**Background**

We sell garden machines online to home owners, and want a robotic lawn mower for plots of up to 2,000 m² inside a buried boundary wire. It arrives by parcel, is set up by its owner and stays outdoors all season. Many returns in this trade come from transit damage, water inside, and machines that stick on slopes or fail to dock. We plan 30,000 a year.

**Goals**

- Mow for 2.5 hours on a charge at an average draw of 35 W, and recharge within 90 minutes.
- Cut a swath of at least 200 mm. The owner sets the cutting height without tools, at least from 25 to 50 mm.
- Climb and hold 30% slopes on grass.
- Notice a bump from any side, or being lifted, and respond without damage.
- Let the owner rinse it with a garden hose, carry it by hand and change worn cutting parts with a common screwdriver.

**Constraints**

- Pass through 600 mm gaps between beds; at most 700 mm long and 300 mm high.
- At most 12.5 kg.
- Electronics protected to IPX5; visible surfaces stand years of sun.
- Dock nose first with our existing station. It supplies 25.2 V at up to 3.4 A through the two sides of a tongue, on the mower's centre line and 150 mm above the ground.
- Meet IEC 60335-2-107 for robotic mowers. Cutting must stop within 2 s of a stop command or a lift, and the owner must be able to disable the machine before reaching underneath.
- Survive an 800 mm drop in its carton and work out of the box.

## Design

**What the slope and the station settle**

I start with the battery, because the station fixes half of it. At 25.2 V it charges six lithium cells in series (6 × 4.2 V), nominally 21.6 V. The brief's 35 W for 2.5 h is 87.5 Wh. Two strings of 2 Ah cells give 21.6 × 4 = 86.4 Wh, or 2.47 h, about two minutes short. A third string would cure that, but 6 Ah at 3.4 A takes 106 minutes before any taper, and the limit is 90. I keep two strings and take 2.2 Ah cells of the same size, which give 21.6 × 4.4 = 95 Wh, or 2.7 h.

For the slope I take 11 kg. On 30% the weight pulls back with 11 × 9.81 × 0.287 = 31 N. I add 11 N for rolling through grass. On wheels of 110 mm radius, 42 N needs 2.3 N·m from each of two motors. The bought gearmotors, brushless with a 150:1 planetary gearbox, give 3.5 N·m continuously and 7 at peak, so about half as much again is in hand for turning on the slope. At 33 rpm the mower runs at 0.38 m/s.

Two driven rear wheels steer by their difference in speed, and two casters carry the nose. Four driven wheels would grip better, but two more gearmotors at 0.76 kg each without brakes, with their wheels, would take the mower past 12.5 kg even without the casters. The price is traction. I estimate that two thirds of the weight sits on the rear axle, so the climb needs a friction coefficient of about 0.6 (42 N over 69 N). The treads therefore get two staggered rows of 16 cross lugs, in TPE moulded over a PP wheel.

Each caster swivels on two 608 bearings and rolls on two more. Its stem is one bent 8 mm stainless bar on one side of the wheel, so grass has no fork to pack into. If the whole 108 N lands on one caster, the lever to the bar is at most 41 mm: 4.4 N·m, or 88 MPa, against about 205 MPa at yield. Shocks and the cross pin's hole at the axle have yet to be added to that sum. A pressed collar, not a cross hole, forms the shoulder under the lower swivel bearing. The hollow PA6 wheel is 48 mm wide and crowned, to spare the turf.

**A dry body under a body that moves**

The mower must feel a bump from any side and still be hosed. A single sealed body with a switched front bumper would miss hits at the flanks and tail, and would need wires through its wall. I split the jobs: a sealed chassis holds everything electrical except the charging contacts, and a loose shell floats over it with no cable.

Four posts carry the shell. Each is a coil spring between a sliding plunger and a ball that snaps into a rubber socket. The springs bend about 8 mm sideways and centre the shell again; the plungers rise 6 mm when it is lifted. Magnets in the plungers and in the shell are read by Hall sensors through the chassis wall. A hit at full speed carries ½ × 11 × 0.38² = 0.8 J. Fore and aft, rubber buffers start to take it after 6 mm. The owner pulls the shell off by hand for rinsing.

The chassis halves are PP-GF30 with 4 mm walls, injection moulded like the other large parts, which 30,000 a year justifies. A 4 mm foam cord between them is squeezed by 1.2 mm. O-rings and lip seals close the wheel drives, and a membrane vent evens out pressure so that cooling doesn't draw water past the seals. The shell's skirt is 4 mm PP, which gives when struck. The sunlit top cover is 3.5 mm ASA, which keeps its colour.

The handle belongs to the chassis and loops out of its tail through an opening in the skirt, so in carrying, the ball snaps hold only the shell, not the whole mower. In a lift by the handle, though, the shell stays down and the plungers don't rise. The tilt sensor must let the 17° of a 30% slope pass, and by then the grip, 0.45 m behind the casters, is 0.45 × 0.287 = 0.13 m up. So the grip needs a sensor of its own, read through the chassis wall, that stops the blades. Still to be worked out are a bar under the grip that the lifting hand presses, its return spring, and how its magnet reaches the wall, some 30 mm away.

**Cutting height without moving the nose**

Raising the whole chassis on its wheels would set the cutting height, but would also move the charging contacts. These are 14 mm high and centred at 151 mm, so they would lose the station's tongue over a 40 mm range. Only the cutter moves, then.

The blade motor stands in a cup that slides on two 8 mm steel rods. A pin in the cup rests on a helical brim of an acetal sleeve, which the owner turns with a dial on top. Over 300° the cup travels 40 mm, with nine settings 5 mm apart. The helix rises 48 mm a turn, so an estimated cutter weight of 11 N turns the dial back with at most 11 × 48 / 2π = 84 N·mm. A sprung ball on an 18.5 mm radius holds each step; at 15 N on a 45° dimple it resists about 280 N·mm. Since the pin only rests on the brim, the cutter can rise when it meets a bump in the ground, except at the highest setting, where only 1.5 mm is left. A folded rubber bellows closes the gap between cup and chassis.

For the cutting itself I compare a rigid steel bar with small swinging blades. A bar of 220 × 40 × 2 mm at 2,800 rpm stores about 24 J and delivers it to whatever it hits. A swinging blade of 2.4 g brings 0.9 J of its own and folds back under its disc. Three hardened stainless blades on a PA6-GF30 disc sweep 220 mm. The circle lies 141 mm inside the skirt's hem at the sides and 144 mm at the nose. A trailing caster swings past the cutter's guard with about 8 mm to spare.

**Stopping, wiring and building**

A wide red key at the tail of the console moves magnets over two Hall sensors. Pressing it, or pulling the separate safety key, blocks all three motor drivers without the controller, and the motors brake electrically. With the safety key out, the main switch opens after 3 s. From then on only friction would hold the mower on a slope, so each wheel motor has a latching brake on its back, which draws current only as it switches and is set within those 3 s. At the wheel it must hold twice 31 × 0.11 / 2 = 1.7 N·m, as a mower standing askew loads one wheel more. The brake's 0.04 N·m at the motor makes 0.04 × 150 = 6 N·m there.

The main board sits between the drive motors and the cutter. The pickups for the boundary wire are in the nose, far from the drive motors. The blade motor's leads have a loop for the 40 mm travel, and the leads of the lid's sensors lie in clips with enough slack to open it. The charging leads enter by a sealed plug.

Assembly starts from the lower chassis: casters and drives, guide rods, cutter with its bellows, boards and battery, then the lid with console and posts. Nose contacts, dial, wheels and blade disc follow, then the shell, and last the safety key. Blades change from below with one screw each; it has a cross recess, since a common screwdriver doesn't fit a six-lobe one. A new battery is a workshop job: the shell, the dial, the nose contacts and eight chassis screws come off first.

**Against the brief**

The model still lacks the grip sensor; it can't be released without it.

- Run time: met with a full new pack, which gives 95 / 35 = 2.7 h against 2.5 h, but ageing or a short charge can use up that 9%; how long the mower runs after 90 minutes at the station is to be tested.
- Recharge in 90 minutes: to be tested. 4.4 Ah at 3.4 A takes 78 minutes, which leaves 12 for the taper. The drop across the blocking diode in the charging circuit may also leave the pack a little short of full; a transistor in its place would lose far less. If the taper runs over, the pack needs cells of lower resistance.
- Lawn of 2,000 m²: to be tested. 0.38 m/s × 0.22 m covers about 300 m² an hour before overlap, so one gross pass takes some 6.6 hours of mowing.
- Swath: met, 220 mm. Cutting height: met, 20 to 60 mm without tools.
- 30% slope: torque met, 2.3 of 3.5 N·m. Grip on wet grass is to be tested; if it falls short of 0.6, the treads need deeper lugs. Holding torque met, 6 N·m a wheel against 3.4; whether the locked wheels grip is to be tested.
- Size: met, 620 × 502 × 264 mm; a 600 mm gap leaves 49 mm a side.
- Mass: met at the budgeted 11 kg, with 1.5 kg left for the grip sensor. The drawn pieces, with 0.06 kg for each wheel brake, come to about 10.2 kg.
- Bump and lift sensing: provided on all sides of the shell, but missed for a lift by the handle; thresholds to be tested. What a 0.8 J hit does to posts and shell must be calculated, above all sideways, where there are no buffers.
- Rinsing and carrying: provided for; the handle's strength is to be tested. Blade change: met, with a common cross-head screwdriver.
- IPX5 and sun: to be tested. The moving bellows is the seal I trust least; if it leaks, its 0.35 mm beads must grow. The blade spindle has only its motor's sealed bearing, and needs a lip seal. Skirt and wheels need a UV-stabilised PP.
- Docking: contacts span 144 to 158 mm above the ground, so the height is met; repeated docking is to be tested. The tongue must be thicker than the contacts' gap of 16 to 17 mm and reach 50 mm into the nose; please confirm its sizes.
- Blade stop in 2 s: missed for a lift by the handle, which is noticed only past 17° of tilt; otherwise to be tested. With an estimated 0.0007 kg·m², 293 rad/s and 0.2 N·m, it takes about 1 s.
- Disabling before reaching underneath: met, by pulling the safety key.
- IEC 60335-2-107: missed as long as a lift by the handle doesn't stop the blades in time; the rest, including its foot probe, is to be tested.
- Carton drop: to be tested. The packing must support the chassis, so that the posts don't carry it.

design.py (build123d, millimetres) builds the pieces and their assembly, and ends with product, the parts list, where each made piece names the folder of its shop programs. Its other words: bodies: what moves as one, the first standing still; joins: how the copies of a body hold; joints: a tree, each at 0 in the pose drawn; holds_by: the pair that keeps a setting, or hand, or load; loose: taken away before the rest moves; stops: copies that meet at the end of a range; loops: pins that close a linkage; couples: gears, screws, belts and cables; followers: pushed along until they touch; rolls: how it runs on the floor; springs: their two ends; cables: drawn only; order: each copy with the way it comes from, and how far; show: about six seconds of the product at work; along: threaded on before the wire is fixed; flexes: a piece that bends as the hinge; slings: cloth or cord fast to two bodies; bends: pressed aside as the other moves; yearly: how many are made in a year; spec: the ratings, loads, sizes and flows of such a product; turn: leaves its place by turning; drives: what moves each axis; unit: two parts of one bought reducer or screw. Part 1 of 4:

FILE: design.py
"""Robotic lawn mower: a sealed chassis with two driven wheels, two casters and a blade disc, under a floating shell."""
import math
from bisect import bisect
from functools import cache
from itertools import accumulate

from build123d import *


# ---------------------------------------------------------------- shell
# The shell is lofted between character lines. A line is given for the +x half as (station, x, y, z);
# station 0 is the nose, 5 the end of the bumper, 9 the foot of the wheel arch, 19 the tail.
LAST_STATION, STEPS, PATCHES = 19, 4, (1.75, 4.25, 7, 9.5, 12.5, 15.5, 17.5)
SHELL_WALL, SKIRT_WALL, RIM_WALL, SEAM = 3.5, 4, 2.5, 0.4
HEM_Z, LEDGE_Z = 52, 222
HEM = [(s, x, y, HEM_Z) for s, x, y in [
    (0, 0, -306), (1, 80, -298), (2, 156, -277), (3, 203, -254), (4, 229, -231), (5, 244, -191), (6, 250, -140), (7, 251, -70),
    (8, 251, 0), (9, 251, 50), (11, 251, 115), (14, 251, 185), (15, 250, 218), (16, 245, 256), (17, 215, 293), (18, 140, 309), (19, 0, 314)]]
WAIST = [(0, 0, -305, 76), (1, 80, -297, 76), (2, 155.5, -276.5, 76), (3, 202.5, -253.5, 76), (4, 228.5, -230.5, 76), (5, 243.5, -191, 76), (6, 249, -140, 76),
         (7, 250, -70, 76), (8, 250, 0, 78), (9, 249.5, 38, 87), (10, 248, 57, 125), (11, 247, 77, 159), (12, 246, 104, 178), (13, 246, 136, 186),
         (14, 246, 170, 184), (15, 245, 208, 168), (16, 242, 243, 140), (17, 212, 287, 125), (18, 139, 306, 125), (19, 0, 311, 125)]
SHOULDER = [(0, 0, -304, 89), (1, 79, -296, 89), (2, 155, -276, 89), (3, 202, -253, 90), (4, 228, -230, 91), (5, 243, -190, 90), (6, 248, -140, 91),
            (7, 249, -70, 93), (8, 249, -3, 97), (9, 248, 26, 105), (10, 246, 42, 142), (11, 245, 62, 184), (12, 242, 100, 211), (13, 239, 143, 223),
            (14, 237, 186, 224), (15, 236, 226, 206), (16, 235, 256, 170), (17, 205, 284, 160), (18, 137, 302, 160), (19, 0, 307, 160)]
SILL = [(0, 0, -303.5, 95), (1, 78.5, -295.5, 95), (2, 154.5, -275.5, 95), (3, 201.5, -252.5, 96), (4, 227.5, -229, 98), (5, 240, -188, 97), (6, 239, -140, 98),
        (7, 237, -70, 101), (8, 235.5, -8, 105), (9, 234, 20, 113), (10, 231, 32, 143), (11, 231, 44, 176), (12, 226, 91, 217), (13, 219, 138, 233),
        (14, 212, 185, 236), (15, 205, 235, 221), (16, 200, 271, 190), (17, 176, 287, 185), (18, 122, 298, 187), (19, 0, 303, 187)]
FACET = [(0, 0, -303, 101), (1, 78, -295, 101), (2, 154, -275, 101), (3, 201, -252, 103), (4, 226, -227, 107), (4.5, 235, -199, 126), (5, 235, -179, 154),
         (5.5, 235, -157, 160), (6, 235, -131, 162), (7, 233.5, -70, 165), (8, 232, -14, 171), (9, 230.5, 8, 173), (10, 228, 29, 177), (11, 223, 53, 189),
         (12, 218, 89, 220), (13, 210, 136, 235), (14, 199, 184, 240), (15, 184, 234, 233), (16, 168, 268, 211), (17, 145, 282, 208), (18, 102, 293, 208), (19, 0, 298, 208)]
BUMPER_SEAM = [(0, 0, -302, 106), (1, 77, -294, 106), (2, 152, -273.5, 107), (3, 197, -249, 111), (4, 219, -224, 116), (4.5, 228, -202, 139), (5, 224.5, -188, 168)]
COVER_SEAM = [(5.25, 223.5, -178, 170), (5.5, 223.5, -163, 170), (6, 223, -131, 171), (7, 221.5, -70, 177), (8, 220, -12, 183), (9, 218, 14, 186), (10, 216, 42, 189), (11, 214, 63, 200),
              (12, 210, 88, 222), (13, 200, 134, 237), (14, 187, 182, 243), (15, 165, 231, 242), (16, 139, 262, 230), (17, 116, 278, 225), (18, 78, 288, 224), (19, 0, 293, 224)]
BROW = [(0, 0, -292, 166), (1, 76, -285, 166), (2, 144, -266, 167), (3, 191, -245, 168), (4, 213, -223, 169), (5, 222.5, -190, 170)]
# the cover's shoulder runs on as the crease at the root of the wheel arch
CREASE = [(0, 0, -289, 181), (1, 75, -282, 181), (2, 142, -263, 181), (3, 188, -242, 182), (4, 210, -221, 182), (5, 219.5, -189, 183), (6, 221, -131, 184),
          (7, 219.5, -70, 190), (8, 217, -12, 196), (9, 215, 14, 198), (10, 213, 40, 201), (11, 205, 62, 208), (12, 185, 83, 228), (13, 161, 122, 242),
          (14, 138, 172, 248), (15, 124, 229, 247), (16, 120, 257, 236), (17, 104, 273, 230), (18, 70, 284, 229), (19, 0, 289, 229)]
WELL = [(0, 0, -217, 232), (1, 60, -208, 233), (2, 105, -194, 234), (3, 133, -180, 235), (4, 148, -164, 238), (5, 155, -139, 240), (6, 156, -108, 242),
        (7, 151, -58, 245), (7.25, 150, -42, 245.5), (7.5, 141, -26, 251), (8, 138.5, 3, 252), (10, 136, 50, 253), (11, 133, 75, 253), (12, 130, 100, 254), (13, 125, 135, 254),
        (14, 118, 180, 254), (15, 108, 226, 251), (16, 99, 252, 245), (17, 85, 266, 240), (18, 56, 274, 239), (19, 0, 278, 239)]
# scoop in the cover's flank: (station, how far up the flank its top edge lies, width of its bevel, depth); then the flank's crown
SCOOP = [(0, 0.3, 0.12, 0), (4, 0.26, 0.12, 0), (5, 0.22, 0.11, 0), (5.5, 0.22, 0.12, 0.5), (6, 0.4, 0.26, 4), (6.5, 0.67, 0.26, 5.5), (7, 0.79, 0.17, 5.5),
         (8, 0.77, 0.11, 4), (10, 0.72, 0.08, 2), (12, 0.62, 0.08, 0), (14, 0.45, 0.15, 0), (16, 0.36, 0.18, 0), (19, 0.36, 0.18, 0)]
CROWN = [(0, 4), (3, 4), (5, 4), (7, 4), (10, 2), (12, 0), (19, 0)]
BROW_ROUND = [(0, 8), (5, 8), (7, 4), (10, 3), (11, 1.5), (19, 1.5)]
SCOOP_ROUND = [(0, 30), (5, 12), (6, 5), (19, 5)]
# rim round the console; its front third is the red trim
RIM_CREASE = [(0, 0, -198, 245), (1, 56, -190, 246), (2, 96, -177, 247), (3, 116, -165, 249), (4, 127, -151, 251), (5, 133, -130, 253), (6, 135, -102, 255),
              (7, 134, -54, 257), (7.25, 133.5, -41, 257), (7.5, 125, -26, 259.5), (8, 123, 3, 260), (10, 118, 50, 261), (12, 111, 100, 262), (14, 100, 180, 262), (15, 93, 224, 261),
              (16, 86, 248, 260), (17, 74, 261, 259), (18, 49, 269, 258), (19, 0, 273, 258)]
RIM_RIDGE = [(0, 0, -130, 251), (1, 42, -128, 251), (2, 72, -123, 252), (3, 90, -115, 252), (4, 101, -105, 253), (5, 107, -91, 255), (6, 110, -72, 256),
             (7, 112, -35, 259), (8, 112, 10, 261), (9, 109, 35, 262), (10, 103, 55, 263), (11, 95, 75, 263), (12, 88, 100, 264), (14, 81, 180, 264),
             (15, 78, 221, 263), (16, 74, 241, 262), (17, 64, 252, 261), (18, 43, 259, 260), (19, 0, 262, 260)]
RIM_LIP = [(0, 0, -115, 237), (1, 37, -114, 237), (2, 61, -110, 237), (3, 75, -104, 237), (4, 84, -96, 237), (5, 89, -83, 238), (6, 91, -65, 238),
           (7, 92, -29, 240), (8, 93, 11, 241), (9, 91, 33, 242), (10, 86, 52, 243), (11, 79, 71, 244), (12, 73, 98, 245), (14, 68, 180, 247),
           (15, 67, 218, 248), (16, 65, 237, 248), (17, 58, 248, 248), (18, 40, 255, 248), (19, 0, 258, 248)]
# bumper: only its front is used; the lines close behind it
BUMPER_BACK = [(8, 238, -80), (12, 225, 20), (16, 150, 90), (19, 0, 110)]
BUMPER_FOOT = [(s, x, y, 96) for s, x, y in [(0, 0, -302), (1, 77, -294), (2, 153, -274), (3, 199, -251), (4, 222, -226), (5, 233, -189), *BUMPER_BACK]]
BUMPER_CHIN = [(0, 0, -297, 158), (1, 76, -289, 158), (2, 149, -269, 159), (3, 195, -246, 160), (4, 217, -223, 161), (5, 228, -189, 163),
               *((s, x - 2, y, 163) for s, x, y in BUMPER_BACK[:-1]), (19, 0, 108, 163)]
BUMPER_TOP = [(-292, 165.6), (-189, 169.8)]
GROOVES = [(1.1, 3.7, 0.73), (1, 3.4, 0.44)]  # from station, to station, height on the bumper's face
GROOVE_D, GROOVE_DEEP = 3, 0.6
PORT = [(57, 115, 25), (81, 175, 0)]  # charging opening at the bumper's face: x, z, radius
PORT_Y, PORT_DEPTH, PORT_DRAFT, PORT_ROUND = -303, 22, 10, 3
WHEEL_CUT = [(104, 50, 0), (152, 59, 60), (243, 153, 0), (256, 166, 0), (330, 190, 0), (330, 0, 0), (104, 0, 0)]  # y, z, radius
TAIL_HALF = 168  # the skirt runs on down between the wheels
HAND_HOLE = [(86, 40, 0), (80, 168, 22)]  # opening in the tail for the carrying handle: x, z, radius
TAB = [(0, -241, 200), (66, -231, 17), (72, -203, 0), (72, -181, 4)]
TRIM_SEAM = [(0, 60), (74, 6), (170, -122)]
INSERT_SEAM = [(0, -207, 240), (72, -196, 240), (136, -168, 42), (142, -117, 2), (110, -62, 0), (70, -36, 0)]
# shell fixings
COVER_LUGS, BUMPER_LUG = [(5.75, 2), (7.75, 2), (14.25, 12)], 1.25  # station, drop below the seam
LUG_REACH, BUMPER_REACH, LUG_T = 11, 19, 3
BUMPER_TAB_Z, BUMPER_TOP_SCREW = (108, 161), (128, -255)
TOWER_Z = 232
RIM_SCREWS = [(115, 10), (103, 115), (72, 252)]
TRIM_SCREWS, INSERT_SCREWS = [(119, -66)], [(118, -120)]
TAB_TRIM_SCREWS, TAB_INSERT_SCREWS = [(16, -209)], [(48, -189)]

# ---------------------------------------------------------------- chassis
WALL, DRAFT, EDGE_R = 4, 1, 6
TUB = [(122, -215, 30), (122, 62, 30), (140, 96, 30), (140, 262, 30)]  # half outline at the flange: x, y, radius
SUMP_Z, FLOOR_Z, STEP_Y, FLANGE_Z, SPLIT_Z, DECK_Z, ROOF_Z = 76, 108, 112, 140, 146, 160, 213
PLATE_Z = SPLIT_Z + WALL
HUMP = [(87, -108, 36), (89, 30, 38), (61, 86, 46), (55, 249, 20)]
CORD_D, CORD_SQUEEZE, CORD_OFFSET, LIP_OUT = 4, 1.2, 1.75, 6.5
EAR_OUT, EAR_W = 13.5, 13
NOSE_EAR = (35, TUB[0][1] - EAR_OUT)
EARS = [(*NOSE_EAR, 90), (TUB[0][0] + EAR_OUT, -115, 0), (TUB[0][0] + EAR_OUT, 30, 0), (TUB[3][0] + EAR_OUT, 215, 0), (84, TUB[3][1] + EAR_OUT, 90)]
RIB_H, FLOOR_RIBS_X, FLOOR_RIBS_Y, DECK_RIB_Y, CRADLE_X = 6, (18, 100), (-165, -138, 46, 84), -126, (55, 105)
HUMP_RIBS, SIDE_RIBS_Y = [(113, -70), (113, -12), (113, 40), (131, 112), (131, 150)], (-140, -80, -45, -10)
VENT_AT, VENT_D, VENT_L, HARNESS_HOLE = (-104, -40), 12, 12, (0, 68)
# carrying handle, a channel that loops out of the tail: half width, reach, section
HANDLE_HALF, HANDLE_Y, HANDLE_R, HANDLE_W, HANDLE_Z, HANDLE_WALL = 68, 308, 24, 14, 116, 3
# cable clips under the roof and on the floor: the middle of each loop; its screw lies nearer to the middle plane
ROOF_CLIPS, FLOOR_CLIPS = [(76, -78, 202), (60, 42, 202), (44, 135, 202)], [(109.5, -115, 120), (109.5, -20, 120)]
CLIP_BORE, CLIP_REACH, CLIP_T, CLIP_W = 8, 9.5, 1, 8
# thread-forming screws for plastics: pilot hole, clearance hole, boss
PILOT, CLEAR, BOSS = 3.2, 4.3, 8.4
SMALL_PILOT, SMALL_CLEAR, SMALL_BOSS = 2.4, 3.2, 6.5

# ---------------------------------------------------------------- drive
AXLE_Y, WHEEL_R, WHEEL_X, WHEEL_W = 155, 110, 195, 28
TREAD_R, WHEEL_RIM_R, LUGS, LUG_W, LUG_OVERLAP, SPOKES = 104, 98, 16, 5, 3, 8
POCKET = [(40, -5, 3), (86, -22, 7), (86, 22, 7), (40, 5, 3)]
# gearmotor and its flange, measured outward from the socket's face
SOCKET_X, SOCKET_D, GEAR_D, GEAR_L, MOTOR_L, GEAR_PCD, GEAR_PILOT, RATIO = 152, 50, 42, 50, 62, 36, 22, 150
BRAKE_D, BRAKE_L = 25, 20  # latching brake on the motor's back
PLATE, PLATE_SCREW, PLATE_T, FACE_SEAL_D = (68, 54), (27, 20), 3.5, 44
SHAFT_D, SHAFT_HEX, SHAFT_SHOULDER, HUB_END, SHAFT_END, SEAL_D, SEAL_W = 15, 12, 18, 44, 56, 24, 7
WHEEL_MID, NUT_WELL = WHEEL_X - SOCKET_X, 28
# casters
CASTER_X, CASTER_Y, CASTER_R, CASTER_W, CASTER_CROWN, CASTER_WALL, TRAIL = 154, -150, 45, 48, 7, 3, 26
SWIVELS = [(side * CASTER_X, CASTER_Y - TRAIL) for side in (1, -1)]
# stem, its collar and bearings (608: 8 x 22 x 7)
STEM_D, STEM_BEND, STEM_OFFSET, STEM_RUN_Z, STEM_PLAY = 8, 10, 32, 92, 0.5
BEARING_D, BEARING_W, SWIVEL_Z, TOWER_TOP, AXLE_BEARING = 22, 7, (109, 135), 150, 9
CROSS_PIN_D, CROSS_PIN_L, STEM_THREAD, STEM_DRILL = 2.5, 12, 9, 12
STEM_TOP, STEM_TIP = SWIVEL_Z[1] + BEARING_W + STEM_PLAY, -AXLE_BEARING - BEARING_W - STEM_PLAY
COLLAR_D, COLLAR_L, COLLAR_BORE, COLLAR_CHAMFER, AXLE_PIN_X = 12, 5, 7.93, 0.3, AXLE_BEARING + BEARING_W + CROSS_PIN_D / 2

# ---------------------------------------------------------------- cutter, drawn at its highest setting
CUT_Y, CUT_Z, CUT_TRAVEL, WELL_D = -52, 60, 40, 86
BLADE_L, BLADE_W, BLADE_T, BLADE_HOLE, BLADE_EYE, BLADE_PIVOT, BLADE_BEVEL, BLADES = 35, 18, 0.6, 6.3, 10.4, 85, 15, 3  # they sweep 220 mm
DISC_R, DISC_Z, DISC_T = 95, 61, 3
INSERT_HOLE, INSERT_L, INSERT_HEAD = 5.6, 8, (8, 0.8)  # headed heat-set insert M4, 6.3 over its knurl
HUB_FOOT, HUB_Z, HUB_FLANGE, HUB_TOP, HUB_SET_Z = 66, 68, 74, 84, 79
HUB_D, HUB_NECK, HUB_PCD, HUB_PILOT, HUB_BORE, HUB_CHAMFER = 38, 20, 28, 14, 8.02, 0.4
GUARD_R, GUARD_Z, GUARD_T, GUARD_SCREW_R, GUARD_SCREWS, GUARD_SPACER = 118, 83.8, 3, 33.5, 8, 6.6
CUP_R, CUP_Z, CUP_TOP, CUP_WALL, FOLLOWER_Z, FOLLOWER_D, FOLLOWER_TIP = 41, 85, 196, 3, 191, 5, 25
BLADE_MOTOR_D, BLADE_MOTOR_L, BLADE_MOTOR_PCD, BLADE_MOTOR_PILOT, SPINDLE_D, SPINDLE_END, LEAD_R = 57, 52, 38, 25, 8, 66.2, 34
MOTOR_SEAL_D, THIN_CORD, THIN_GROOVE = 46, 1.5, (2, 1.15)  # groove: width, depth
ROD_X, ROD_D, ROD_L, ROD_Z, GUIDE_D, GUIDE_BORE, GUIDE_L = 52, 8, 95, 111.5, 14, 8.3, 28
RODS = [(side * ROD_X, CUT_Y) for side in (1, -1)]
BELLOWS_GAP, BELLOWS_R, CLAMP_R, CLAMP_T, CLAMP_SCREW_R, CLAMP_SCREWS = 1.2, 71, 82, 4, 76, 8
BEAD_R, BEAD_W, BEAD_H = (38.3, 69), 1.8, 0.35  # sealing beads on the bellows' two flanges
FOLD_R, FOLD_T, FOLD_BEND, FOLD_LEGS = (43.5, 59.5), 0.9, 1.2, 7
SLEEVE_R, BRIM_R, SLEEVE_Z, SLEEVE_TOP, JOURNAL_D, STUB_D, DIAL_TURN, DETENT_R, HEIGHT_STEPS = 23.5, 31, 143, 196, 15, 12, 300, 18.5, 9
LEAD = CUT_TRAVEL * 360 / DIAL_TURN
DETENT_AT, DETENT_D, DETENT_L, DETENT_BALL, DETENT_STROKE, DETENT_Z = (0, CUT_Y + DETENT_R), 8, 16, 4.5, 1.5, SLEEVE_TOP + 0.2
# the bridge lies on the two rods and carries the sleeve, so that the lid and the dial bear none of the cutter's weight
BRIDGE = [(0, -30, 30), (61, -7.5, 7), (61, 7.5, 7), (0, 30, 30)]
BRIDGE_Z, BRIDGE_T, BRIDGE_PEG_X, BRIDGE_PEG_D, OVER_TRAVEL, SLEEVE_PLAY = 201, 3, 36, 6, 1.5, 0.8
THRUST_WASHER, SLEEVE_PIN_L = (JOURNAL_D, 21, 1), 18  # bore, outside, thickness
SLEEVE_PIN_Z = BRIDGE_Z + BRIDGE_T + THRUST_WASHER[2] + CROSS_PIN_D / 2

# ---------------------------------------------------------------- console
CONSOLE = [(82, -102, 38), (84, 28, 36), (57, 84, 50), (50, 244, 16)]
CONSOLE_Z, CONSOLE_TOP, CONSOLE_WALL, CONSOLE_EDGE = 214.3, 251, 2.5, 5
CONSOLE_SLOPE = [(-120, 230, 0), (-20, 247, 200), (70, CONSOLE_TOP, 300)]  # y, z, radius
RECESS_Z, RECESS_FLOOR, RECESS_MOUTH = 226, [(44, -125, 0), (47, -10, 10), (30, 13, 8)], [(70, -125, 0), (69, 6, 14), (37, 51, 10)]
SCALE, SCALE_HOLE, TICK_R, TICK_W, FILM = [(42, -96, 3), (45.5, -10.5, 9), (29, 11.5, 7)], 22, (34, 39), 1.5, 0.25
DIAL_D, DIAL_Z, DIAL_BAND, DIAL_TOP, DIAL_FLUTES, DIAL_RINGS, DIAL_CAP_D, POINTER = 60, 228, 16, 253, 48, 4, 50, 109
PANEL = [(37, 99, 2), (36, 154, 2)]
LAMPS, LAMP_D = [(x, 109) for x in (-24, -8, 8, 24)], 4.4
KEY, KEY_Z, KEY_DISH, KEY_GRIP = [(39, 157, 4), (38, 202, 4)], 233, [(30, 160, 8), (29, 190, 8)], [(23, 167, 4), (23, 177, 4)]
KEY_SEAM_X, KEY_SEAM, STOP_STEP = 31.5, (1, 0.5), (30, 0.8)  # seams beside the dish: width, depth; step in the stop key's face: half width, depth
STOP_HALF, STOP_Y, STOP_TOP, STOP_PIVOT, STOP_SWING, TAIL_Y, TAIL_Z = 38, (208, 242), 257, (215, 239), 9, 205, 232
# inside the console
CONSOLE_SCREWS, GASKET_T, GASKET_EDGES = [(67, -25), (43, 108), (39, 226)], 2, (1.5, -4.5)
KEYED_D, KEYED_FLAT, DIAL_HUB_Z, DIAL_WEB_Z, CAP_PEG_R, CAP_BEAD = 11, 4.2, RECESS_Z + 1, 245, 15, 0.35
KEY_BASE_T, STOP_LUG_W, STOP_CHEEK_T, STOP_PLAY = 1.2, 4.4, 1.8, 0.3
STOP_PIN_D, STOP_LUG_X, STOP_SPRING_Y, STOP_MAGNET, KEY_MAGNET = 4, 31, 232, (16, 233, 235.6), (0, 193, KEY_Z + KEY_BASE_T)
STOP_CHEEK_X = STOP_LUG_X - STOP_LUG_W / 2 - STOP_PLAY - STOP_CHEEK_T / 2
STOP_SPRING = (6.5, 0.6, STOP_TOP - 4 - TAIL_Z)  # outside, wire, length
MAGNET_D, MAGNET_T, MAGNET_SEAT, PIPE_D = 6, 3, 6.1, 3

# ---------------------------------------------------------------- shell posts
POSTS = [(92, -160), (-92, -160), (92, 200), (-92, 200)]
PLUNGER_Z, PLUNGER_D, PLUNGER_FOOT, PLUNGER_STEM, LIFT, POST_SCREW, CAP_T = 140, 19, 4, 12, 6, 17.5, 3
PLUNGER_PLAY, PLUNGER_FLOOR, POST_SEAL_D = 0.35, 1, 23
GATE_FLAT = PLUNGER_D / 2 - 0.6  # a flat on the foot keeps the gate's scar off the wall of the well
COIL_Z, COIL_D, COIL_WIRE, COIL_PITCH, COIL_TURNS, BEND_Z, BALL_Z, BALL_D, BUMP = 171.5, 15, 2.5, 4.5, 8, 184, 223, 11, 12
COIL_L = COIL_PITCH * COIL_TURNS + COIL_WIRE
LIFT_SPRING = (17, 1, DECK_Z - PLUNGER_Z - PLUNGER_FOOT)  # outside, wire, length
SPIGOT_D, SPIGOT_L, SOCKET_T, SOCKET_HOLE, SOCKET_THROAT = 11.5, 9, 3, 17.5, 9.4
# two magnets hang from the shell just over the deck, each a little outboard of its sensor and behind it:
# the sum of the two fields tells a hit at the nose from one at the tail, and their difference the side
BUMP_SPOTS, BUMP_MAGNET, BUMP_MAGNET_Z, BUMP_OFFSET, WELL_COLLAR = [(92, 131), (-92, 131)], (10, 5), DECK_Z + 4.5, 5, 6
# a rubber buffer (40 Shore A) on a wall of the cover meets each end of the chassis's hump before any trim does
BUFFER, BUFFER_Z, BUFFER_GAP, BUFFER_WALL, BUFFER_RIBS_X = (60, 12, 10), 202, 6, 2.6, (9, 27)
BUFFER_ENDS = [(HUMP[0][1] - 2.4, -1, 22), (HUMP[-1][1] + 2.4, 1, 9)]  # y of the hump's wall, the way out, length of the ribs

# ---------------------------------------------------------------- charging nose
HOLDER_HALF, HOLDER_Y, HOLDER_Z, HOLDER_WALL, APRON_Z = 23, (-262, -236), (134, 163), 2.5, 118
CONTACT_Z, CONTACT_W, CONTACT_T, CONTACT_SCREW_X, CONTACT_HOLE = 151, 14, 0.5, 15.5, 3
CONTACT_Y, REST_HALF, REST_L = HOLDER_Y[1] - HOLDER_WALL, 9.2, 9
CONTACT_LINE = [(19.8, 0, 0), (11, 0, 1.25), (8, -14, 2.25), (12.5, -21, 0)]  # from its foot to its tip: x, y, radius
FINGER_SLOT, FINGER_ROOT = 1.2, 6  # the slot between its two fingers, and how far from the foot that begins
NOSE_RIBS_X, NOSE_RIB_Y, NOSE_RIB_Z = (26, 44), -230, 117
# ring terminals, and the sealed socket of their leads
TERMINAL_D, TERMINAL_T, TERMINAL_Z, TERMINAL_END, INLET_AT, INLET_OUT = 6, 0.5, 140.5, -232, (0, -194), (-18, 17)

# ---------------------------------------------------------------- battery and boards
BATTERY, BATTERY_Y, PAD_T, STRAP_SCREW_X, STRAP_Z, STRAP_W, STRAP_T = (114, 70, 40), 218, 3, 69, 100, 22, 1
BATTERY_Z = SUMP_Z + WALL + PAD_T - 1
BOARD_T = 1.6
MAIN_BOARD, MAIN_AT, MAIN_HOLES = (184, 94), (0, 61, 124), [(x, y) for x in (-86, 0, 86) for y in (-41, 41) if x or y > 0]
MAIN_RESTS = [(8, -31), (-11, -7), (34, -2)]  # posts that take the push of the middle plugs
PANEL_BOARD, PANEL_AT, PANEL_HOLES = (60, 136), (0, 168, 222), [(x, y) for x in (-24, 24) for y in (-40, 42)]
LOOP_BOARD, LOOP_AT, LOOP_HOLES = (140, 30), (0, -188, 121), [(-40, 0), (40, 0)]
HALL_BOARD, HALL_HOLES = (26, 44), [(0, -POST_SCREW), (0, POST_SCREW)]
# a lift sensor under each post, and the two collision sensors
HALLS = [(*at, 133) for at in POSTS] + [(x - math.copysign(BUMP_OFFSET, x), y - BUMP_OFFSET, 149) for x, y in BUMP_SPOTS]
MODEM, MODEM_AT, MODEM_HOLES = (64, 28), (0, 80, 226), [(-28, 0), (28, 0)]
# where the plugs sit on each board
MAIN_PLUGS = {"battery": (-20, 37), "wheel 1": (45, 39), "wheel 2": (-45, 39), "blade": (0, -24), "blade hall": (14, -42), "charge": (-72, -38),
              "loop": (64, -39), "sensors": (24, 5), "panel": (-22, -7), "modem": (44, 3)}
PANEL_PLUG, LOOP_PLUG, HALL_PLUG, MODEM_PLUG = (0, -26), (16, 7), (-7, 0), (0, -6)


# ================================================================ drafted features
UP = Vector(0, 0, 1)
STATIONS = [k / STEPS for k in range(LAST_STATION * STEPS + 1)]


def tan(degrees):
    return math.tan(math.radians(degrees))


def polar(r, degrees, centre=(0, 0)):
    return centre[0] + r * math.cos(math.radians(degrees)), centre[1] + r * math.sin(math.radians(degrees))


def circle_of(r, count, start=0, centre=(0, 0)):
    return [polar(r, start + 360 * k / count, centre) for k in range(count)]


def pairs(spots):
    """Each place and its mirror image."""
    return [(side * x, *rest) for x, *rest in spots for side in (1, -1)]


def both(half):
    """A whole outline from its +x half."""
    return [*half, *((-x, *rest) for x, *rest in half[::-1] if x)]


def oblong(width, length, r=0, at=(0, 0)):
    return [(at[0] + i * width / 2, at[1] + j * length / 2, r) for i, j in ((1, -1), (1, 1), (-1, 1), (-1, -1))]


def moved(a, b, c, by):
    """The corner b (x, y, radius) between a and c, moved to the right of its way."""
    u, v = (Vector(q[0] - p[0], q[1] - p[1]).normalized() for p, q in ((a, b), (b, c)))
    p = Vector(*b[:2]) + (u + v).cross(UP) * (by / (1 + u.dot(v)))
    return p.X, p.Y, b[2] and max(b[2] + by * math.copysign(1, u.cross(v).Z), 0.3)


def grown(corners, by):
    """An outline, given anticlockwise, moved outward."""
    return [moved(a, b, c, by) for a, b, c in zip(corners[-1:] + corners[:-1], corners, corners[1:] + corners[:1])]


def outline(corners, z=0.0):
    """The wire through corners (x, y, radius)."""
    edges, turns = [], []
    for a, b, c in zip(corners[-1:] + corners[:-1], corners, corners[1:] + corners[:1]):
        p = Vector(*b[:2], z)
        u, v = ((Vector(*q[:2], z) - p).normalized() for q in (a, c))
        r, half = b[2] if len(b) > 2 else 0, math.radians(u.get_angle(v)) / 2
        turns.append((p + u * (r / math.tan(half)), p + (u + v).normalized() * (r / math.sin(half) - r), p + v * (r / math.tan(half))) if r else (p,))
    for turn, following in zip(turns, turns[1:] + turns[:1]):
        edges += [Edge.make_three_point_arc(*turn)] if len(turn) == 3 else []
        edges.append(Edge.make_line(turn[-1], following[0]))
    return Wire(edges)


def slab(corners, z0, z1, grow=0.0, draft=DRAFT):
    """An outline at z0, drawn to z1 and narrowing on the way."""
    if not draft:
        return Solid.extrude(Face(outline(grown(corners, grow), z0)), (0, 0, z1 - z0))
    return Solid.make_loft([outline(grown(corners, grow), z0), outline(grown(corners, grow - abs(z1 - z0) * tan(draft)), z1)], ruled=True)


def frame(corners, z0, z1, inner, outer, draft=DRAFT):
    """A wall between two offsets of an outline, thinning toward z1."""
    return slab(corners, z0, z1, outer, draft).cut(slab(corners, z0, z1, inner, -draft))


def peg(d, z0, z1, at=(0, 0), draft=DRAFT):
    """A round boss, pin or hole, d across at z0 and narrowing toward z1."""
    base, length = Plane((*at, z0), x_dir=(1, 0, 0), z_dir=(0, 0, z1 - z0)), abs(z1 - z0)
    return Solid.make_cone(d / 2, d / 2 - length * tan(draft), length, base) if draft else Solid.make_cylinder(d / 2, length, base)


def rod(d, z0, z1, at=(0, 0)):
    return peg(d, z0, z1, at, 0)


def rib(a, b, z0, z1, t=2.0):
    """A rib from a to b in plan, t thick at its root z0."""
    way = math.degrees(math.atan2(b[1] - a[1], b[0] - a[0]))
    return Pos((a[0] + b[0]) / 2, (a[1] + b[1]) / 2) * Rot(Z=way) * slab(oblong(math.dist(a, b), t), z0, z1, draft=0.7)


def across(corners, x0, x1):
    """A side view (y, z, radius), drawn along x."""
    return Solid.extrude(Plane.YZ.offset(x0) * Face(outline(corners)), (x1 - x0, 0, 0))


def tongue(x0, x1, root, tip, z):
    """A screw tab on a piece that is drawn along y: LUG_T thick at its screw, 7 short of the tip."""
    at = Plane((0, tip - 7, 0), x_dir=(1, 0, 0), z_dir=(0, -1, 0))
    return at * slab(oblong(abs(x1 - x0), LUG_T, 0, ((x0 + x1) / 2, z + LUG_T / 2)), tip - 7 - root, -7, (tip - 7 - root) * tan(0.55), 0.55)


def screw_slot(x, y, z):
    """Open toward +y, the way that its steel leaves."""
    return slab([(x - CLEAR / 2, y - CLEAR / 2, 2), (x + CLEAR / 2, y - CLEAR / 2, 2), (x + CLEAR / 2 + 0.3, y + 10, 0), (x - CLEAR / 2 - 0.3, y + 10, 0)], z - 1, z + LUG_T + 1, draft=0)


def profile(corners):
    """A half section (r, z, radius), to be revolved about z."""
    return Plane.XZ * Face(outline(corners))


def turned(corners):
    return Solid.revolve(profile(corners), 360, Axis.Z)


def rounded(solid, edge, r):
    """Rounds an edge, and all that run on from it."""
    return solid.solid().fillet(r, [edge])


def shifted(spots, by):
    return [(x + by[0], y + by[1]) for x, y in spots]


def sheet_of(centre, t):
    """The section of a wall t thick along an open line (r, z, radius)."""
    head, tail = ((2 * a[0] - b[0], 2 * a[1] - b[1]) for a, b in (centre[:2], centre[:-3:-1]))
    right, left = ([moved(a, b, c, by) for a, b, c in zip([head, *centre], centre, [*centre[1:], tail])] for by in (t / 2, -t / 2))
    return right + left[::-1]


def on_axle(side):
    """Where the drive's axis leaves the chassis: z points outward, y up."""
    return Plane((side * SOCKET_X, AXLE_Y, WHEEL_R), x_dir=(0, side, 0), z_dir=(side, 0, 0)).location


# ================================================================ lofting the shell
def through(xs, ys, x, steady=False):
    """The value at x of a fair curve through the given ones; a steady curve never overshoots them."""
    rates = [(b - a) / (v - u) for a, b, u, v in zip(ys, ys[1:], xs, xs[1:])]
    rates = rates[:1] * 2 + rates + rates[-1:] * 2

    def slope(i):
        a, b, c, d = rates[i:i + 4]
        if steady:
            return 2 * b * c / (b + c) if b * c > 0 else 0
        return (b * (abs(d - c) + 0.02) + c * (abs(b - a) + 0.02)) / (abs(d - c) + abs(b - a) + 0.04)

    k = min(max(bisect(xs, x) - 1, 0), len(xs) - 2)
    h = xs[k + 1] - xs[k]
    t = (x - xs[k]) / h
    return (1 - t) ** 2 * ((1 + 2 * t) * ys[k] + t * h * slope(k)) + t * t * ((3 - 2 * t) * ys[k + 1] + (t - 1) * h * slope(k + 1))


def column(rows, k=1):
    return [through([r[0] for r in rows], [r[k] for r in rows], s, True) for s in STATIONS]


def line(rows):
    """A character line as points from nose to tail; it crosses the middle plane squarely."""
    rows = [(-s, -x, y, z) for s, x, y, z in rows[2:0:-1]] + rows + [(2 * LAST_STATION - s, -x, y, z) for s, x, y, z in rows[-2:-4:-1]]
    run = [0, *accumulate(math.dist(a[1:], b[1:]) for a, b in zip(rows, rows[1:]))]
    return [Vector(*(through(run, [r[k] for r in rows], u) for k in (1, 2, 3))) for u in column([(r[0], u) for r, u in zip(rows, run)])]


def flipped(p):
    return Vector(-p.X, p.Y, p.Z)


def headings(points):
    return [(b - a).normalized() for a, b in zip([flipped(points[1]), *points], [*points[1:], flipped(points[-2])])]


def level(points, z):
    return [Vector(p.X, p.Y, z) for p in points]


def inset(points, by, rise=0.0):
    """The line moved inward in plan, and raised."""
    return [p + UP.cross(t).normalized() * by + UP * rise for p, t in zip(points, headings(points))]


def spread(points, by):
    return [Vector(p.X * by, p.Y * by, p.Z) for p in points]


def under(lines, depth):
    """The lines of the surface that lies depth under the one through these."""
    out = []
    for i, here in enumerate(lines):
        row = []
        for k, (p, t) in enumerate(zip(here, headings(here))):
            m, n = (t.cross(lines[j + 1][k] - lines[j][k]).normalized() for j in (max(i - 1, 0), min(i, len(lines) - 2)))
            row.append(p - (m + n) * (depth / (1 + m.dot(n))))
        out.append(row)
    return out


def spline(poles):
    spans = len(poles) - 3
    return Edge.make_bspline(poles, [0] * 3 + list(range(spans + 1)) + [spans] * 3, 3)


def lengths(points):
    """The poles of a line and its mirror image, all round, in lengths that end at the patch lines."""
    last, marks = len(points) - 1, [round(station * STEPS) for station in PATCHES]
    marks = [-k for k in marks[::-1]] + marks + [2 * last - marks[-1]]
    for start, end in zip(marks, marks[1:]):
        poles = [flipped(points[-k]) if k < 0 else flipped(points[2 * last - k]) if k > last else points[k] for k in range(start - 1, end + 2)]
        for _ in range(2):
            a, b, c = poles[:3]
            poles = [(a + b * 4 + c) / 6, (b * 2 + c) / 3, *poles[2:]][::-1]
        yield poles


def patch(rows):
    """A straight run between two rows of poles, or a blend through three; the middle row is kept halfway."""
    if len(rows) == 3:
        rows = rows[0], [q - (q - (p + r) / 2).project_to_line(r - p) for p, q, r in zip(*rows)], rows[2]
    return Shell.make_loft([Wire([spline(poles)]) for poles in rows], ruled=len(rows) == 2).face()


def strips(lines, blends):
    """The surface through the lines as strips: straight runs of two lines, and a blend of three at each inner line."""
    out, start = [], lines[0]
    for before, here, after, blend in zip(lines, lines[1:], lines[2:], blends):
        if not blend:
            out, start = out + [[start, here]], here
            continue
        wanted = column(blend) if isinstance(blend, list) else [blend] * len(here)
        sizes = [min(size, 0.42 * (a - p).length, 0.42 * (b - p).length) for size, a, p, b in zip(wanted, before, here, after)]
        first, last = ([p + (q - p).normalized() * r for p, q, r in zip(here, side, sizes)] for side in (before, after))
        out, start = out + [[start, first], [first, [(a + p * 2 + b) / 4 for a, p, b in zip(first, here, last)], last]], last
    return out + [[start, lines[-1]]]


def runs(*lines):
    return [[a, b] for a, b in zip(lines, lines[1:])]


def closed(bands, *lids):
    """The solid inside these strips, and inside flat lids on these lines."""
    faces = [patch(rows) for band in bands for rows in zip(*map(lengths, band))]
    return Solid(Shell(faces + [Face(Wire(map(spline, lengths(points)))) for points in lids])).fix()


@cache
def walled(side, wall):
    outside, inside = side(0), side(wall)
    return closed(outside + inside + runs(outside[0][0], inside[0][0]) + runs(outside[-1][-1], inside[-1][-1]))


@cache
def filled(side, depth):
    """All that lies under a surface of the shell: bosses and lugs end there."""
    bands = side(depth)
    foot, middle = level(bands[0][0], 0), spread(bands[-1][-1], 0.2)
    return closed(runs(foot, bands[0][0]) + bands + runs(bands[-1][-1], middle, level(middle, 90)), foot, level(middle, 90))


@cache
def skirt_side(depth):
    lines = under([line(rows) for rows in (HEM, WAIST, SHOULDER, SILL, FACET, BUMPER_SEAM + COVER_SEAM)], depth)
    return strips([level(lines[0], HEM_Z), *lines[1:]], (4, 2.5, 3, 2.5))


@cache
def cover_side(depth):
    edge, crease, well = inset(line(BROW + COVER_SEAM), SEAM, SEAM), line(CREASE), line(WELL)
    flank = []
    for a, b, t, crown, top, bevel, deep in zip(crease, well, headings(crease), column(CROWN), *(column(SCOOP, k) for k in (1, 2, 3))):
        out = t.cross(b - a).normalized()
        flank.append([a + (b - a) * f + out * (4 * crown * f * (1 - f) - sunk) for f, sunk in ((top - bevel, deep), (top, 0))])
    low, high = map(list, zip(*flank))
    lines = [edge, crease, low, high, well, level(inset(well, 2), LEDGE_Z), level(inset(line(RIM_LIP), -4), LEDGE_Z)]
    lines = under(lines, depth)
    lines[0] = [p + (q - p).normalized() * (0.3 * depth) for p, q in zip(*lines[:2])]  # its edge is relieved inside
    return strips(lines, (BROW_ROUND, SCOOP_ROUND, SCOOP_ROUND, 0, 0))


@cache
def rim_side(depth):
    well, lip = line(WELL), line(RIM_LIP)
    lines = [inset(well, 0.8, -2), inset(well, 1, 1.5), line(RIM_CREASE), line(RIM_RIDGE), lip, level(inset(lip, 0.8), LEDGE_Z - 1)]
    return strips(under(lines, depth), (0, 3.5, 4, 3))


@cache
def bumper_body(depth):
    foot, chin = line(BUMPER_FOOT), line(BUMPER_CHIN)
    foot, chin, top = under([foot, chin, inset(chin, 11, 15)], depth)
    return closed(runs(level(foot, 40), foot) + strips([foot, chin, top], (4,)) + runs(top, level(top, 230)), level(foot, 40), level(top, 230))


# ================================================================ shell
def wheel_cut(side, grow=0.0):
    """The opening behind and under a wheel shroud."""
    reach = [(TAIL_HALF - grow, 0), (400, 0), (400, 220), (TAIL_HALF + 16 - grow, 220)]
    plan = Solid.extrude(Plane.XZ * Face(outline([(side * x, z) for x, z in reach])), (0, 400, 0))
    return across(grown(WHEEL_CUT[::-1], grow), 0, side * 380) & plan


def hand_hole(grow=0.0):
    """Through the skirt's tail."""
    return Solid.extrude(Plane.XZ.offset(-270) * Face(outline(grown(both(HAND_HOLE), grow))), (0, 130, 0))


def lug_place(station, drop, side):
    """On the skirt's top edge, drop below its inside corner; x points inward."""
    edge, k = skirt_side(SKIRT_WALL)[-1][-1], round(station * STEPS)
    p, inward = edge[k] - UP * drop, UP.cross(headings(edge)[k])
    return Plane(p if side > 0 else flipped(p), x_dir=inward if side > 0 else flipped(inward), z_dir=UP).location


def lug_places():
    return [lug_place(station, drop, side) for station, drop in COVER_LUGS for side in (1, -1)]


def bumper_lug_places():
    return [lug_place(BUMPER_LUG, 1, side) for side in (1, -1)]


def lug_screw(place, reach=LUG_REACH):
    return (place * Pos(reach, 0)).position


def lug(place, reach=LUG_REACH):
    return place * slab(oblong(reach + 8, 15, 1, (reach / 2 + 3, 0)), -LUG_T, 0, draft=0)


def lug_room(place, floor=0.0):
    return place * slab(oblong(34, 20, 0, (17, 0)), floor, 60, floor * tan(1), -1)


@cache
def make_skirt():
    places, screws = lug_places() + bumper_lug_places(), [lug_screw(place, BUMPER_REACH) for place in bumper_lug_places()]
    cheeks = Compound([(place * slab(oblong(20, 16, 1, (7.7, 0)), 1 - LUG_T, 18, draft=-1)).cut(lug_room(place)) for place in places])
    lugs = [lug(place) for place in lug_places()] + [lug(place, BUMPER_REACH) for place in bumper_lug_places()]
    with BuildPart() as skirt:
        add(walled(skirt_side, SKIRT_WALL).cut(wheel_cut(1), wheel_cut(-1), hand_hole(), *(lug_room(place) for place in lug_places()[-2:])))
        add(Compound(cheeks.fuse(*lugs).solids()) & filled(skirt_side, SKIRT_WALL / 2))
        add([peg(BOSS, z - 1, end, (x, y)) for x, y, z in screws for end in (BUMPER_TAB_Z[0], z - 9)])
        add([peg(PILOT, BUMPER_TAB_Z[0], z - 10, (x, y)) for x, y, z in screws], mode=Mode.SUBTRACT)
        add([place * rod(CLEAR, -LUG_T - 1, 1, (LUG_REACH, 0)) for place in lug_places()], mode=Mode.SUBTRACT)
    return skirt.part


def port(grow, y0=PORT_Y, y1=PORT_Y + PORT_DEPTH):
    """The funnel of the charging opening."""
    at = Plane((0, PORT_Y, 0), x_dir=(1, 0, 0), z_dir=(0, -1, 0))
    return at * slab(both(PORT), PORT_Y - y0, PORT_Y - y1, grow - (y0 - PORT_Y) * tan(PORT_DRAFT), PORT_DRAFT)


def bumper_outline(grow=0.0):
    """The bumper seen from the side: it follows the skirt's top edge."""
    seam = [Vector(p.Y - SEAM, p.Z + SEAM) for p in line(BUMPER_SEAM + COVER_SEAM)[4:5 * STEPS + 1]]
    (y0, z0), (y1, z1) = BUMPER_TOP
    start = Vector(-320, seam[0].Y)
    corners = [seam[-1], Vector(seam[-1].X, z1), Vector(y0, z0), Vector(-320, z0), start, seam[0]]
    edges = [spline(seam), *(Edge.make_line(a, b) for a, b in zip(corners, corners[1:]))]
    return Solid.extrude(Plane.YZ.offset(-260) * Face(Wire(edges)), (520, 0, 0))

def bumper_groove(first, last, height, side):
    face = [a + (b - a) * height for a, b in zip(line(BUMPER_FOOT), line(BUMPER_CHIN))]
    face = inset(face, GROOVE_DEEP - GROOVE_D / 2)[:6 * STEPS]
    path = Edge.make_bspline([p if side > 0 else flipped(p) for p in face], range(len(face) + 4), 3)
    path = path.trim(*(path.param_at_point(path.closest_points(Vertex(p if side > 0 else flipped(p)))[0]) for p in (face[round(s * STEPS)] for s in (first, last))))
    return Solid.sweep(Face(Wire.make_circle(GROOVE_D / 2, Plane(path @ 0, z_dir=path % 0, x_dir=(path % 0).cross(UP).cross(path % 0)))), Wire([path]))


def bumper_screws():
    """Through the bumper's four tabs: down into the skirt, up into the cover."""
    return [(*tuple(lug_screw(place, BUMPER_REACH))[:2], BUMPER_TAB_Z[0]) for place in bumper_lug_places()] + pairs([(*BUMPER_TOP_SCREW, BUMPER_TAB_Z[1] - LUG_T)])


@cache
def make_bumper():
    with BuildPart() as bumper:
        add(bumper_body(0).cut(bumper_body(SHELL_WALL)))
        inner = [port(2.5)] + [tongue(x - 7, x + 7, y - 37, y + 7, z) for x, y, z in bumper_screws()]
        add(Compound(inner) & bumper_body(SHELL_WALL / 2))
        add(port(0, PORT_Y - 5, PORT_Y + PORT_DEPTH + 5), mode=Mode.SUBTRACT)
        add(bumper_outline(), mode=Mode.INTERSECT)
        fillet(bumper.edges().sort_by_distance((0, PORT_Y, PORT[0][1]))[0], PORT_ROUND)
        add([screw_slot(*at) for at in bumper_screws()], mode=Mode.SUBTRACT)
        add([bumper_groove(*groove, side) for groove in GROOVES for side in (1, -1)], mode=Mode.SUBTRACT)
    return bumper.part


def hanging_bosses(side, wall, spots, small=()):
    """Screw bosses from (x, y, z) up into the wall."""
    sizes = [(BOSS - 0.4, PILOT)] * len(spots) + [(SMALL_BOSS - 0.7, SMALL_PILOT)] * len(small)
    tubes = [peg(d, z, 270, (x, y), -0.8).cut(peg(pilot, z, 271, (x, y), 0.8)) for (x, y, z), (d, pilot) in zip([*spots, *small], sizes)]
    return Compound(tubes) & filled(side, wall / 2)


def tower(at, grow=0.0):
    """Stands on the cover's ledge and takes a screw head."""
    return peg(10 + 2 * grow, LEDGE_Z - SHELL_WALL + (1 if grow else -1), TOWER_Z - 2.5 + grow, at, 2)


def socket_screws():
    return [(x, y + step) for x, y in POSTS for step in (-POST_SCREW, POST_SCREW)]


def buffer_places():
    """On the faces of the cover's two stop walls: z points at the chassis, y up or down."""
    return [Plane((0, y + way * (BUFFER_GAP + BUFFER[2]), BUFFER_Z), x_dir=(1, 0, 0), z_dir=(0, -way, -tan(DRAFT))).location for y, way, _ in BUFFER_ENDS]


def stop_wall(y, way, reach):
    """Hangs from the cover's ledge, with ribs behind it."""
    top, foot, half = LEDGE_Z - SHELL_WALL + 1, BUFFER_Z - BUFFER[1] / 2 - 1, BUFFER[0] / 2 + 1
    middle = y + way * (BUFFER_GAP + BUFFER[2] + BUFFER_WALL / 2)
    wall = slab(oblong(2 * half, BUFFER_WALL, 0, (0, middle)), top, foot, (top - BUFFER_Z) * tan(DRAFT))
    wedge = across([(middle, top), (middle + way * reach, top), (middle + way * reach, top - 3), (middle + way * 3, foot + 1), (middle, foot + 1)], -half, half)
    return wall.fuse(*(rib((x, middle - way), (x, middle + way * reach), top, foot, 2.4) & wedge for x, in pairs([(x,) for x in BUFFER_RIBS_X])))


def magnet_well(at):
    return peg(BUMP_MAGNET[0] + 0.1, BUMP_MAGNET_Z, LEDGE_Z + WELL_COLLAR + 1, at, -1.5)


def well_drain(at):
    """A slit through the well's floor and wall, past the magnet."""
    return slab(oblong(8, 3, 0, (at[0] + math.copysign(6, at[0]), at[1])), BUMP_MAGNET_Z - 2, BUMP_MAGNET_Z + BUMP_MAGNET[1] + 3, draft=2)


@cache
def make_cover():
    towers = pairs(RIM_SCREWS + TRIM_SCREWS + INSERT_SCREWS)
    with BuildPart() as cover:
        add(walled(cover_side, SHELL_WALL))
        add(slab(both(TAB), 205, 245, 0, -1), mode=Mode.SUBTRACT)
        add([hanging_bosses(cover_side, SHELL_WALL, [tuple(lug_screw(p)) for p in lug_places()] + pairs([(*BUMPER_TOP_SCREW, BUMPER_TAB_Z[1])])),
             *(tower(at, 2.5) for at in towers), *(peg(SMALL_BOSS, LEDGE_Z - 1, LEDGE_Z + 6, at) for at in socket_screws())])
        holes = [tower(at).fuse(rod(CLEAR, LEDGE_Z, TOWER_Z + 1, at)) for at in towers] + [peg(SMALL_PILOT, LEDGE_Z - SHELL_WALL, LEDGE_Z + 8, at) for at in socket_screws()]
        add(holes + [rod(SOCKET_HOLE, LEDGE_Z - 5, LEDGE_Z + 1, at) for at in POSTS], mode=Mode.SUBTRACT)
        # wells of the collision magnets, each with a collar that keeps the ledge's water out, and a drain
        add([peg(BUMP_MAGNET[0] + 7.3, LEDGE_Z - 1, end, at, 1.5) for at in BUMP_SPOTS for end in (BUMP_MAGNET_Z - 1.5, LEDGE_Z + WELL_COLLAR)])
        add([hollow(at) for at in BUMP_SPOTS for hollow in (magnet_well, well_drain)], mode=Mode.SUBTRACT)
        add([stop_wall(*end) for end in BUFFER_ENDS])
    return cover.part


def make_buffer():
    with BuildPart() as buffer:
        with BuildSketch():
            RectangleRounded(*BUFFER[:2], 3)
        extrude(amount=BUFFER[2])
    return buffer.part


@cache
def make_front_tab():
    with BuildPart() as tab:
        add(walled(cover_side, SHELL_WALL))
        add(slab(both(TAB), 205, 245, -0.1), mode=Mode.INTERSECT)
        add([rod(SMALL_CLEAR, LEDGE_Z - 5, LEDGE_Z + 1, at) for at in pairs(TAB_TRIM_SCREWS + TAB_INSERT_SCREWS)], mode=Mode.SUBTRACT)
    return tab.part


def behind_trim(grow, draft):
    corners = [(x, y, 0) for x, y in both(TRIM_SEAM[1:] + [(170, 320)])]
    return slab(corners, 218, 268, grow, draft)


def inside_trim(grow, draft):
    return slab(both(INSERT_SEAM), 218, 268, grow, draft)


@cache
def make_rim():
    with BuildPart() as rim:
        add(walled(rim_side, RIM_WALL))
        add(behind_trim(0, 0.6), mode=Mode.INTERSECT)
        add(hanging_bosses(rim_side, RIM_WALL, [(x, y, TOWER_Z) for x, y in pairs(RIM_SCREWS)]))
    return rim.part


@cache
def make_trim():
    with BuildPart() as trim:
        add(walled(rim_side, RIM_WALL))
        add([behind_trim(0.1, -0.6), inside_trim(0.1, -0.6)], mode=Mode.SUBTRACT)
        add(hanging_bosses(rim_side, RIM_WALL, [(x, y, TOWER_Z) for x, y in pairs(TRIM_SCREWS)], [(x, y, LEDGE_Z) for x, y in pairs(TAB_TRIM_SCREWS)]))
    return trim.part


@cache
def make_trim_insert():
    with BuildPart() as insert:
        add(walled(rim_side, RIM_WALL))
        add(inside_trim(0, 0.6), mode=Mode.INTERSECT)
        add(hanging_bosses(rim_side, RIM_WALL, [(x, y, TOWER_Z) for x, y in pairs(INSERT_SCREWS)], [(x, y, LEDGE_Z) for x, y in pairs(TAB_INSERT_SCREWS)]))
    return insert.part


# ================================================================ chassis
def tub(inside=0.0):
    """The lower chassis as a solid, or the room that lies so far inside it."""
    floor, sump = FLOOR_Z + inside, SUMP_Z + inside
    side = [(-300, floor, 0), (STEP_Y + inside, floor, 7 + inside), (STEP_Y + 3 + inside, sump, 12 - inside), (300, sump, 0), (300, 200, 0), (-300, 200, 0)]
    body = slab(both(TUB), FLANGE_Z, SUMP_Z - 5, -inside) & across(side, -200, 200)
    return rounded(body, body.edges().filter_by(Axis.X).sort_by(Axis.Z)[:4].sort_by(Axis.Y)[-1], EDGE_R - inside)


def ear_plates(z0, z1):
    return [slab(oblong(*((EAR_W, 24) if turn else (24, EAR_W)), 6, (x - (0 if turn else math.copysign(5.5, x)), y - (math.copysign(5.5, y) if turn else 0))), z0, z1, draft=0)
            for x, y, turn in pairs(EARS)]


def plate_screws():
    return [(i * PLATE_SCREW[0], j * PLATE_SCREW[1]) for i in (1, -1) for j in (1, -1)]


def clamp_screws():
    return circle_of(CLAMP_SCREW_R, CLAMP_SCREWS, 180 / CLAMP_SCREWS)


def board_bosses():
    return [(x, y, at[2]) for holes, at in ((MAIN_HOLES, MAIN_AT), (LOOP_HOLES, LOOP_AT)) for x, y in shifted(holes, at)]


def socket_bore():
    return peg(GEAR_D + 1.2, 1, -19, draft=0.8)


def clip_places():
    """Where each cable clip lies on its boss: z points away from the boss, x to the loop."""
    def place(x, y, z, way):
        side = math.copysign(1, x)
        return Plane((x - side * CLIP_REACH, y, z - way * CLIP_T), x_dir=(side, 0, 0), z_dir=(0, 0, way)).location

    return [place(*at, 1) for at in FLOOR_CLIPS] + [place(*at, -1) for at in pairs(ROOF_CLIPS)]


def clip_bosses(first, last=None):
    return [tuple(place.position) for place in clip_places()[first:last]]


def handle():
    """Open downward, with a rib across it at each quarter."""
    loop, top = oblong(2 * HANDLE_HALF, 160, HANDLE_R, (0, HANDLE_Y - 80)), FLANGE_Z - WALL
    back = frame(loop, top, FLANGE_Z, -HANDLE_W, 0, 0)
    back = back.fillet(1.9, back.edges().group_by(Axis.Z)[-1])
    walls = [frame(loop, top, HANDLE_Z, inner, inner + HANDLE_WALL) for inner in (-HANDLE_W, -HANDLE_WALL)]
    ribs = [rib((x, HANDLE_Y - HANDLE_W + 1), (x, HANDLE_Y - 1), top + 1, HANDLE_Z + 2, 2.4) for x in (-HANDLE_HALF / 2, 0, HANDLE_HALF / 2)]
    return back.fuse(*walls, *ribs) & slab(oblong(200, 100, 0, (0, TUB[3][1] + 50 - WALL + 1)), 0, 200, draft=0)


def make_lower_chassis():
    rim, under_flange, floor, sump = both(TUB), FLANGE_Z - WALL, FLOOR_Z + WALL, SUMP_Z + WALL
    root, guide_stop = TUB[3][0] - 2 - SOCKET_X, CUP_TOP - GUIDE_L - CUT_TRAVEL
    clamps, straps = shifted(clamp_screws(), (0, CUT_Y)), pairs([(STRAP_SCREW_X, BATTERY_Y)])
    small = board_bosses() + clip_bosses(0, len(FLOOR_CLIPS))
    with BuildPart() as chassis:
        add([tub(), slab(rim, under_flange, FLANGE_Z, LIP_OUT, 0), *ear_plates(under_flange, FLANGE_Z)])
        add([slab(oblong(46, 30, 14, (x - math.copysign(8, x), y)), under_flange, FLANGE_Z, draft=0) for x, y in SWIVELS])
        # motor sockets
        for side in (1, -1):
            socket = [peg(SOCKET_D + 0.5, root, 0), *(peg(BOSS + 0.4, root, 0, at) for at in plate_screws()), *(rib((0, 0), at, root, -1, 2.4) for at in plate_screws())]
            add([on_axle(side) * solid for solid in socket])
        # caster towers
        add([peg(29, z0, z1, at) for at in SWIVELS for z0, z1 in ((under_flange, SWIVEL_Z[0]), (FLANGE_Z, TOWER_TOP))])
        add([rib((math.copysign(TUB[0][0] - 2.5, x), y + step), (x, y + step), under_flange, floor + 3, 3) for x, y in SWIVELS for step in (-6, 6)])
        # ribs under the flange
        add([rib((-TUB[0][0] - 5.5, y), (TUB[0][0] + 5.5, y), under_flange + 1, floor + 3, 2.6) for y in SIDE_RIBS_Y])
        # ribs beside the charging nose, and the handle
        nose = oblong(NOSE_RIBS_X[1] - NOSE_RIBS_X[0] + 4, 2 * (TUB[0][1] - NOSE_RIB_Y) + 1, 1, (sum(NOSE_RIBS_X) / 2, TUB[0][1]))
        add([slab([(side * x, y, r) for x, y, r in nose][::side], under_flange, FLANGE_Z, draft=0) for side in (1, -1)])
        add([rib((x, NOSE_RIB_Y), (x, TUB[0][1] + 2), under_flange + 1, NOSE_RIB_Z, 2.6) for x, in pairs([(x,) for x in NOSE_RIBS_X])])
        add(handle())
        add(tub(WALL), mode=Mode.SUBTRACT)
        # groove for the seal, and screw ears
        add([frame(rim, FLANGE_Z, SPLIT_Z, -WALL, CORD_OFFSET - 2.25), frame(rim, FLANGE_Z, SPLIT_Z, CORD_OFFSET + 2.25, LIP_OUT)])
        add([peg(BOSS, z0, z1, (x, y)) for x, y, _ in pairs(EARS) for z0, z1 in ((FLANGE_Z, SPLIT_Z), (under_flange, SPLIT_Z - 14))])
        # floor ribs, cutter well and bosses
        ribs = [rib((x, TUB[0][1] + 2), (x, STEP_Y - 10), floor - 1, floor + RIB_H, 2.4) for x, in pairs([(x,) for x in FLOOR_RIBS_X])]
        ribs += [rib((2 - TUB[0][0], y), (TUB[0][0] - 2, y), floor - 1, floor + RIB_H - 0.5, 2.4) for y in FLOOR_RIBS_Y]
        add(ribs + [peg(WELL_D + 6, floor - 1, floor + RIB_H + 1, (0, CUT_Y))])
        add([peg(GUIDE_D + 0.5, floor - 1, guide_stop, at) for at in RODS] + [peg(BOSS, floor - 1, floor + 9, at) for at in clamps])
        add([peg(SMALL_BOSS + 0.3, floor - 1, z, (x, y)) for x, y, z in small] + [peg(BOSS + 0.2, sump - 1, STRAP_Z, at) for at in straps])
        add([peg(4, floor - 1, MAIN_AT[2], at) for at in shifted(MAIN_RESTS, MAIN_AT)])
        # motor cradles and battery bay
        add([rib((x, AXLE_Y - 22), (x, AXLE_Y + 22), sump - 1, WHEEL_R - 12, 2.8) for x, in pairs([(x,) for x in CRADLE_X])])
        add(frame(oblong(*BATTERY[:2], 0.5, (0, BATTERY_Y)), sump - 1, sump + 10, 0.4, 2.8))
        # holes
        add([on_axle(side) * hole for side in (1, -1) for hole in (socket_bore(), rod(GEAR_D + 0.6, -GEAR_L - MOTOR_L, -30))], mode=Mode.SUBTRACT)
        add([on_axle(side) * peg(PILOT, 1, -13.5, at) for side in (1, -1) for at in plate_screws()], mode=Mode.SUBTRACT)
        seat, lower, upper = BEARING_D / 2 - 0.03, SWIVEL_Z[0] + BEARING_W, SWIVEL_Z[1]
        bore = turned([(0, SWIVEL_Z[0]), (seat + 0.4, SWIVEL_Z[0]), (seat, SWIVEL_Z[0] + 0.6), (seat, lower), (9.8, lower), (10.1, upper), (seat, upper),
                       (seat, upper + BEARING_W), (11.3, upper + BEARING_W + 0.6), (11.42, TOWER_TOP), (0, TOWER_TOP)])
        add([Pos(*at) * bore for at in SWIVELS] + [peg(WELL_D, FLOOR_Z, floor + RIB_H + 2, (0, CUT_Y), -DRAFT)], mode=Mode.SUBTRACT)
        holes = [peg(PILOT, SPLIT_Z, SPLIT_Z - 11.5, (x, y)) for x, y, _ in pairs(EARS)] + [peg(PILOT, FLOOR_Z, FLOOR_Z + 10, at) for at in clamps]
        holes += [peg(SMALL_PILOT, z, floor - 0.5, (x, y)) for x, y, z in small] + [peg(PILOT, STRAP_Z, sump - 0.5, at) for at in straps]
        add(holes + [Pos(*at) * rod_seat(ROD_Z, guide_stop, ROD_D - 0.05) for at in RODS], mode=Mode.SUBTRACT)
    return chassis.part
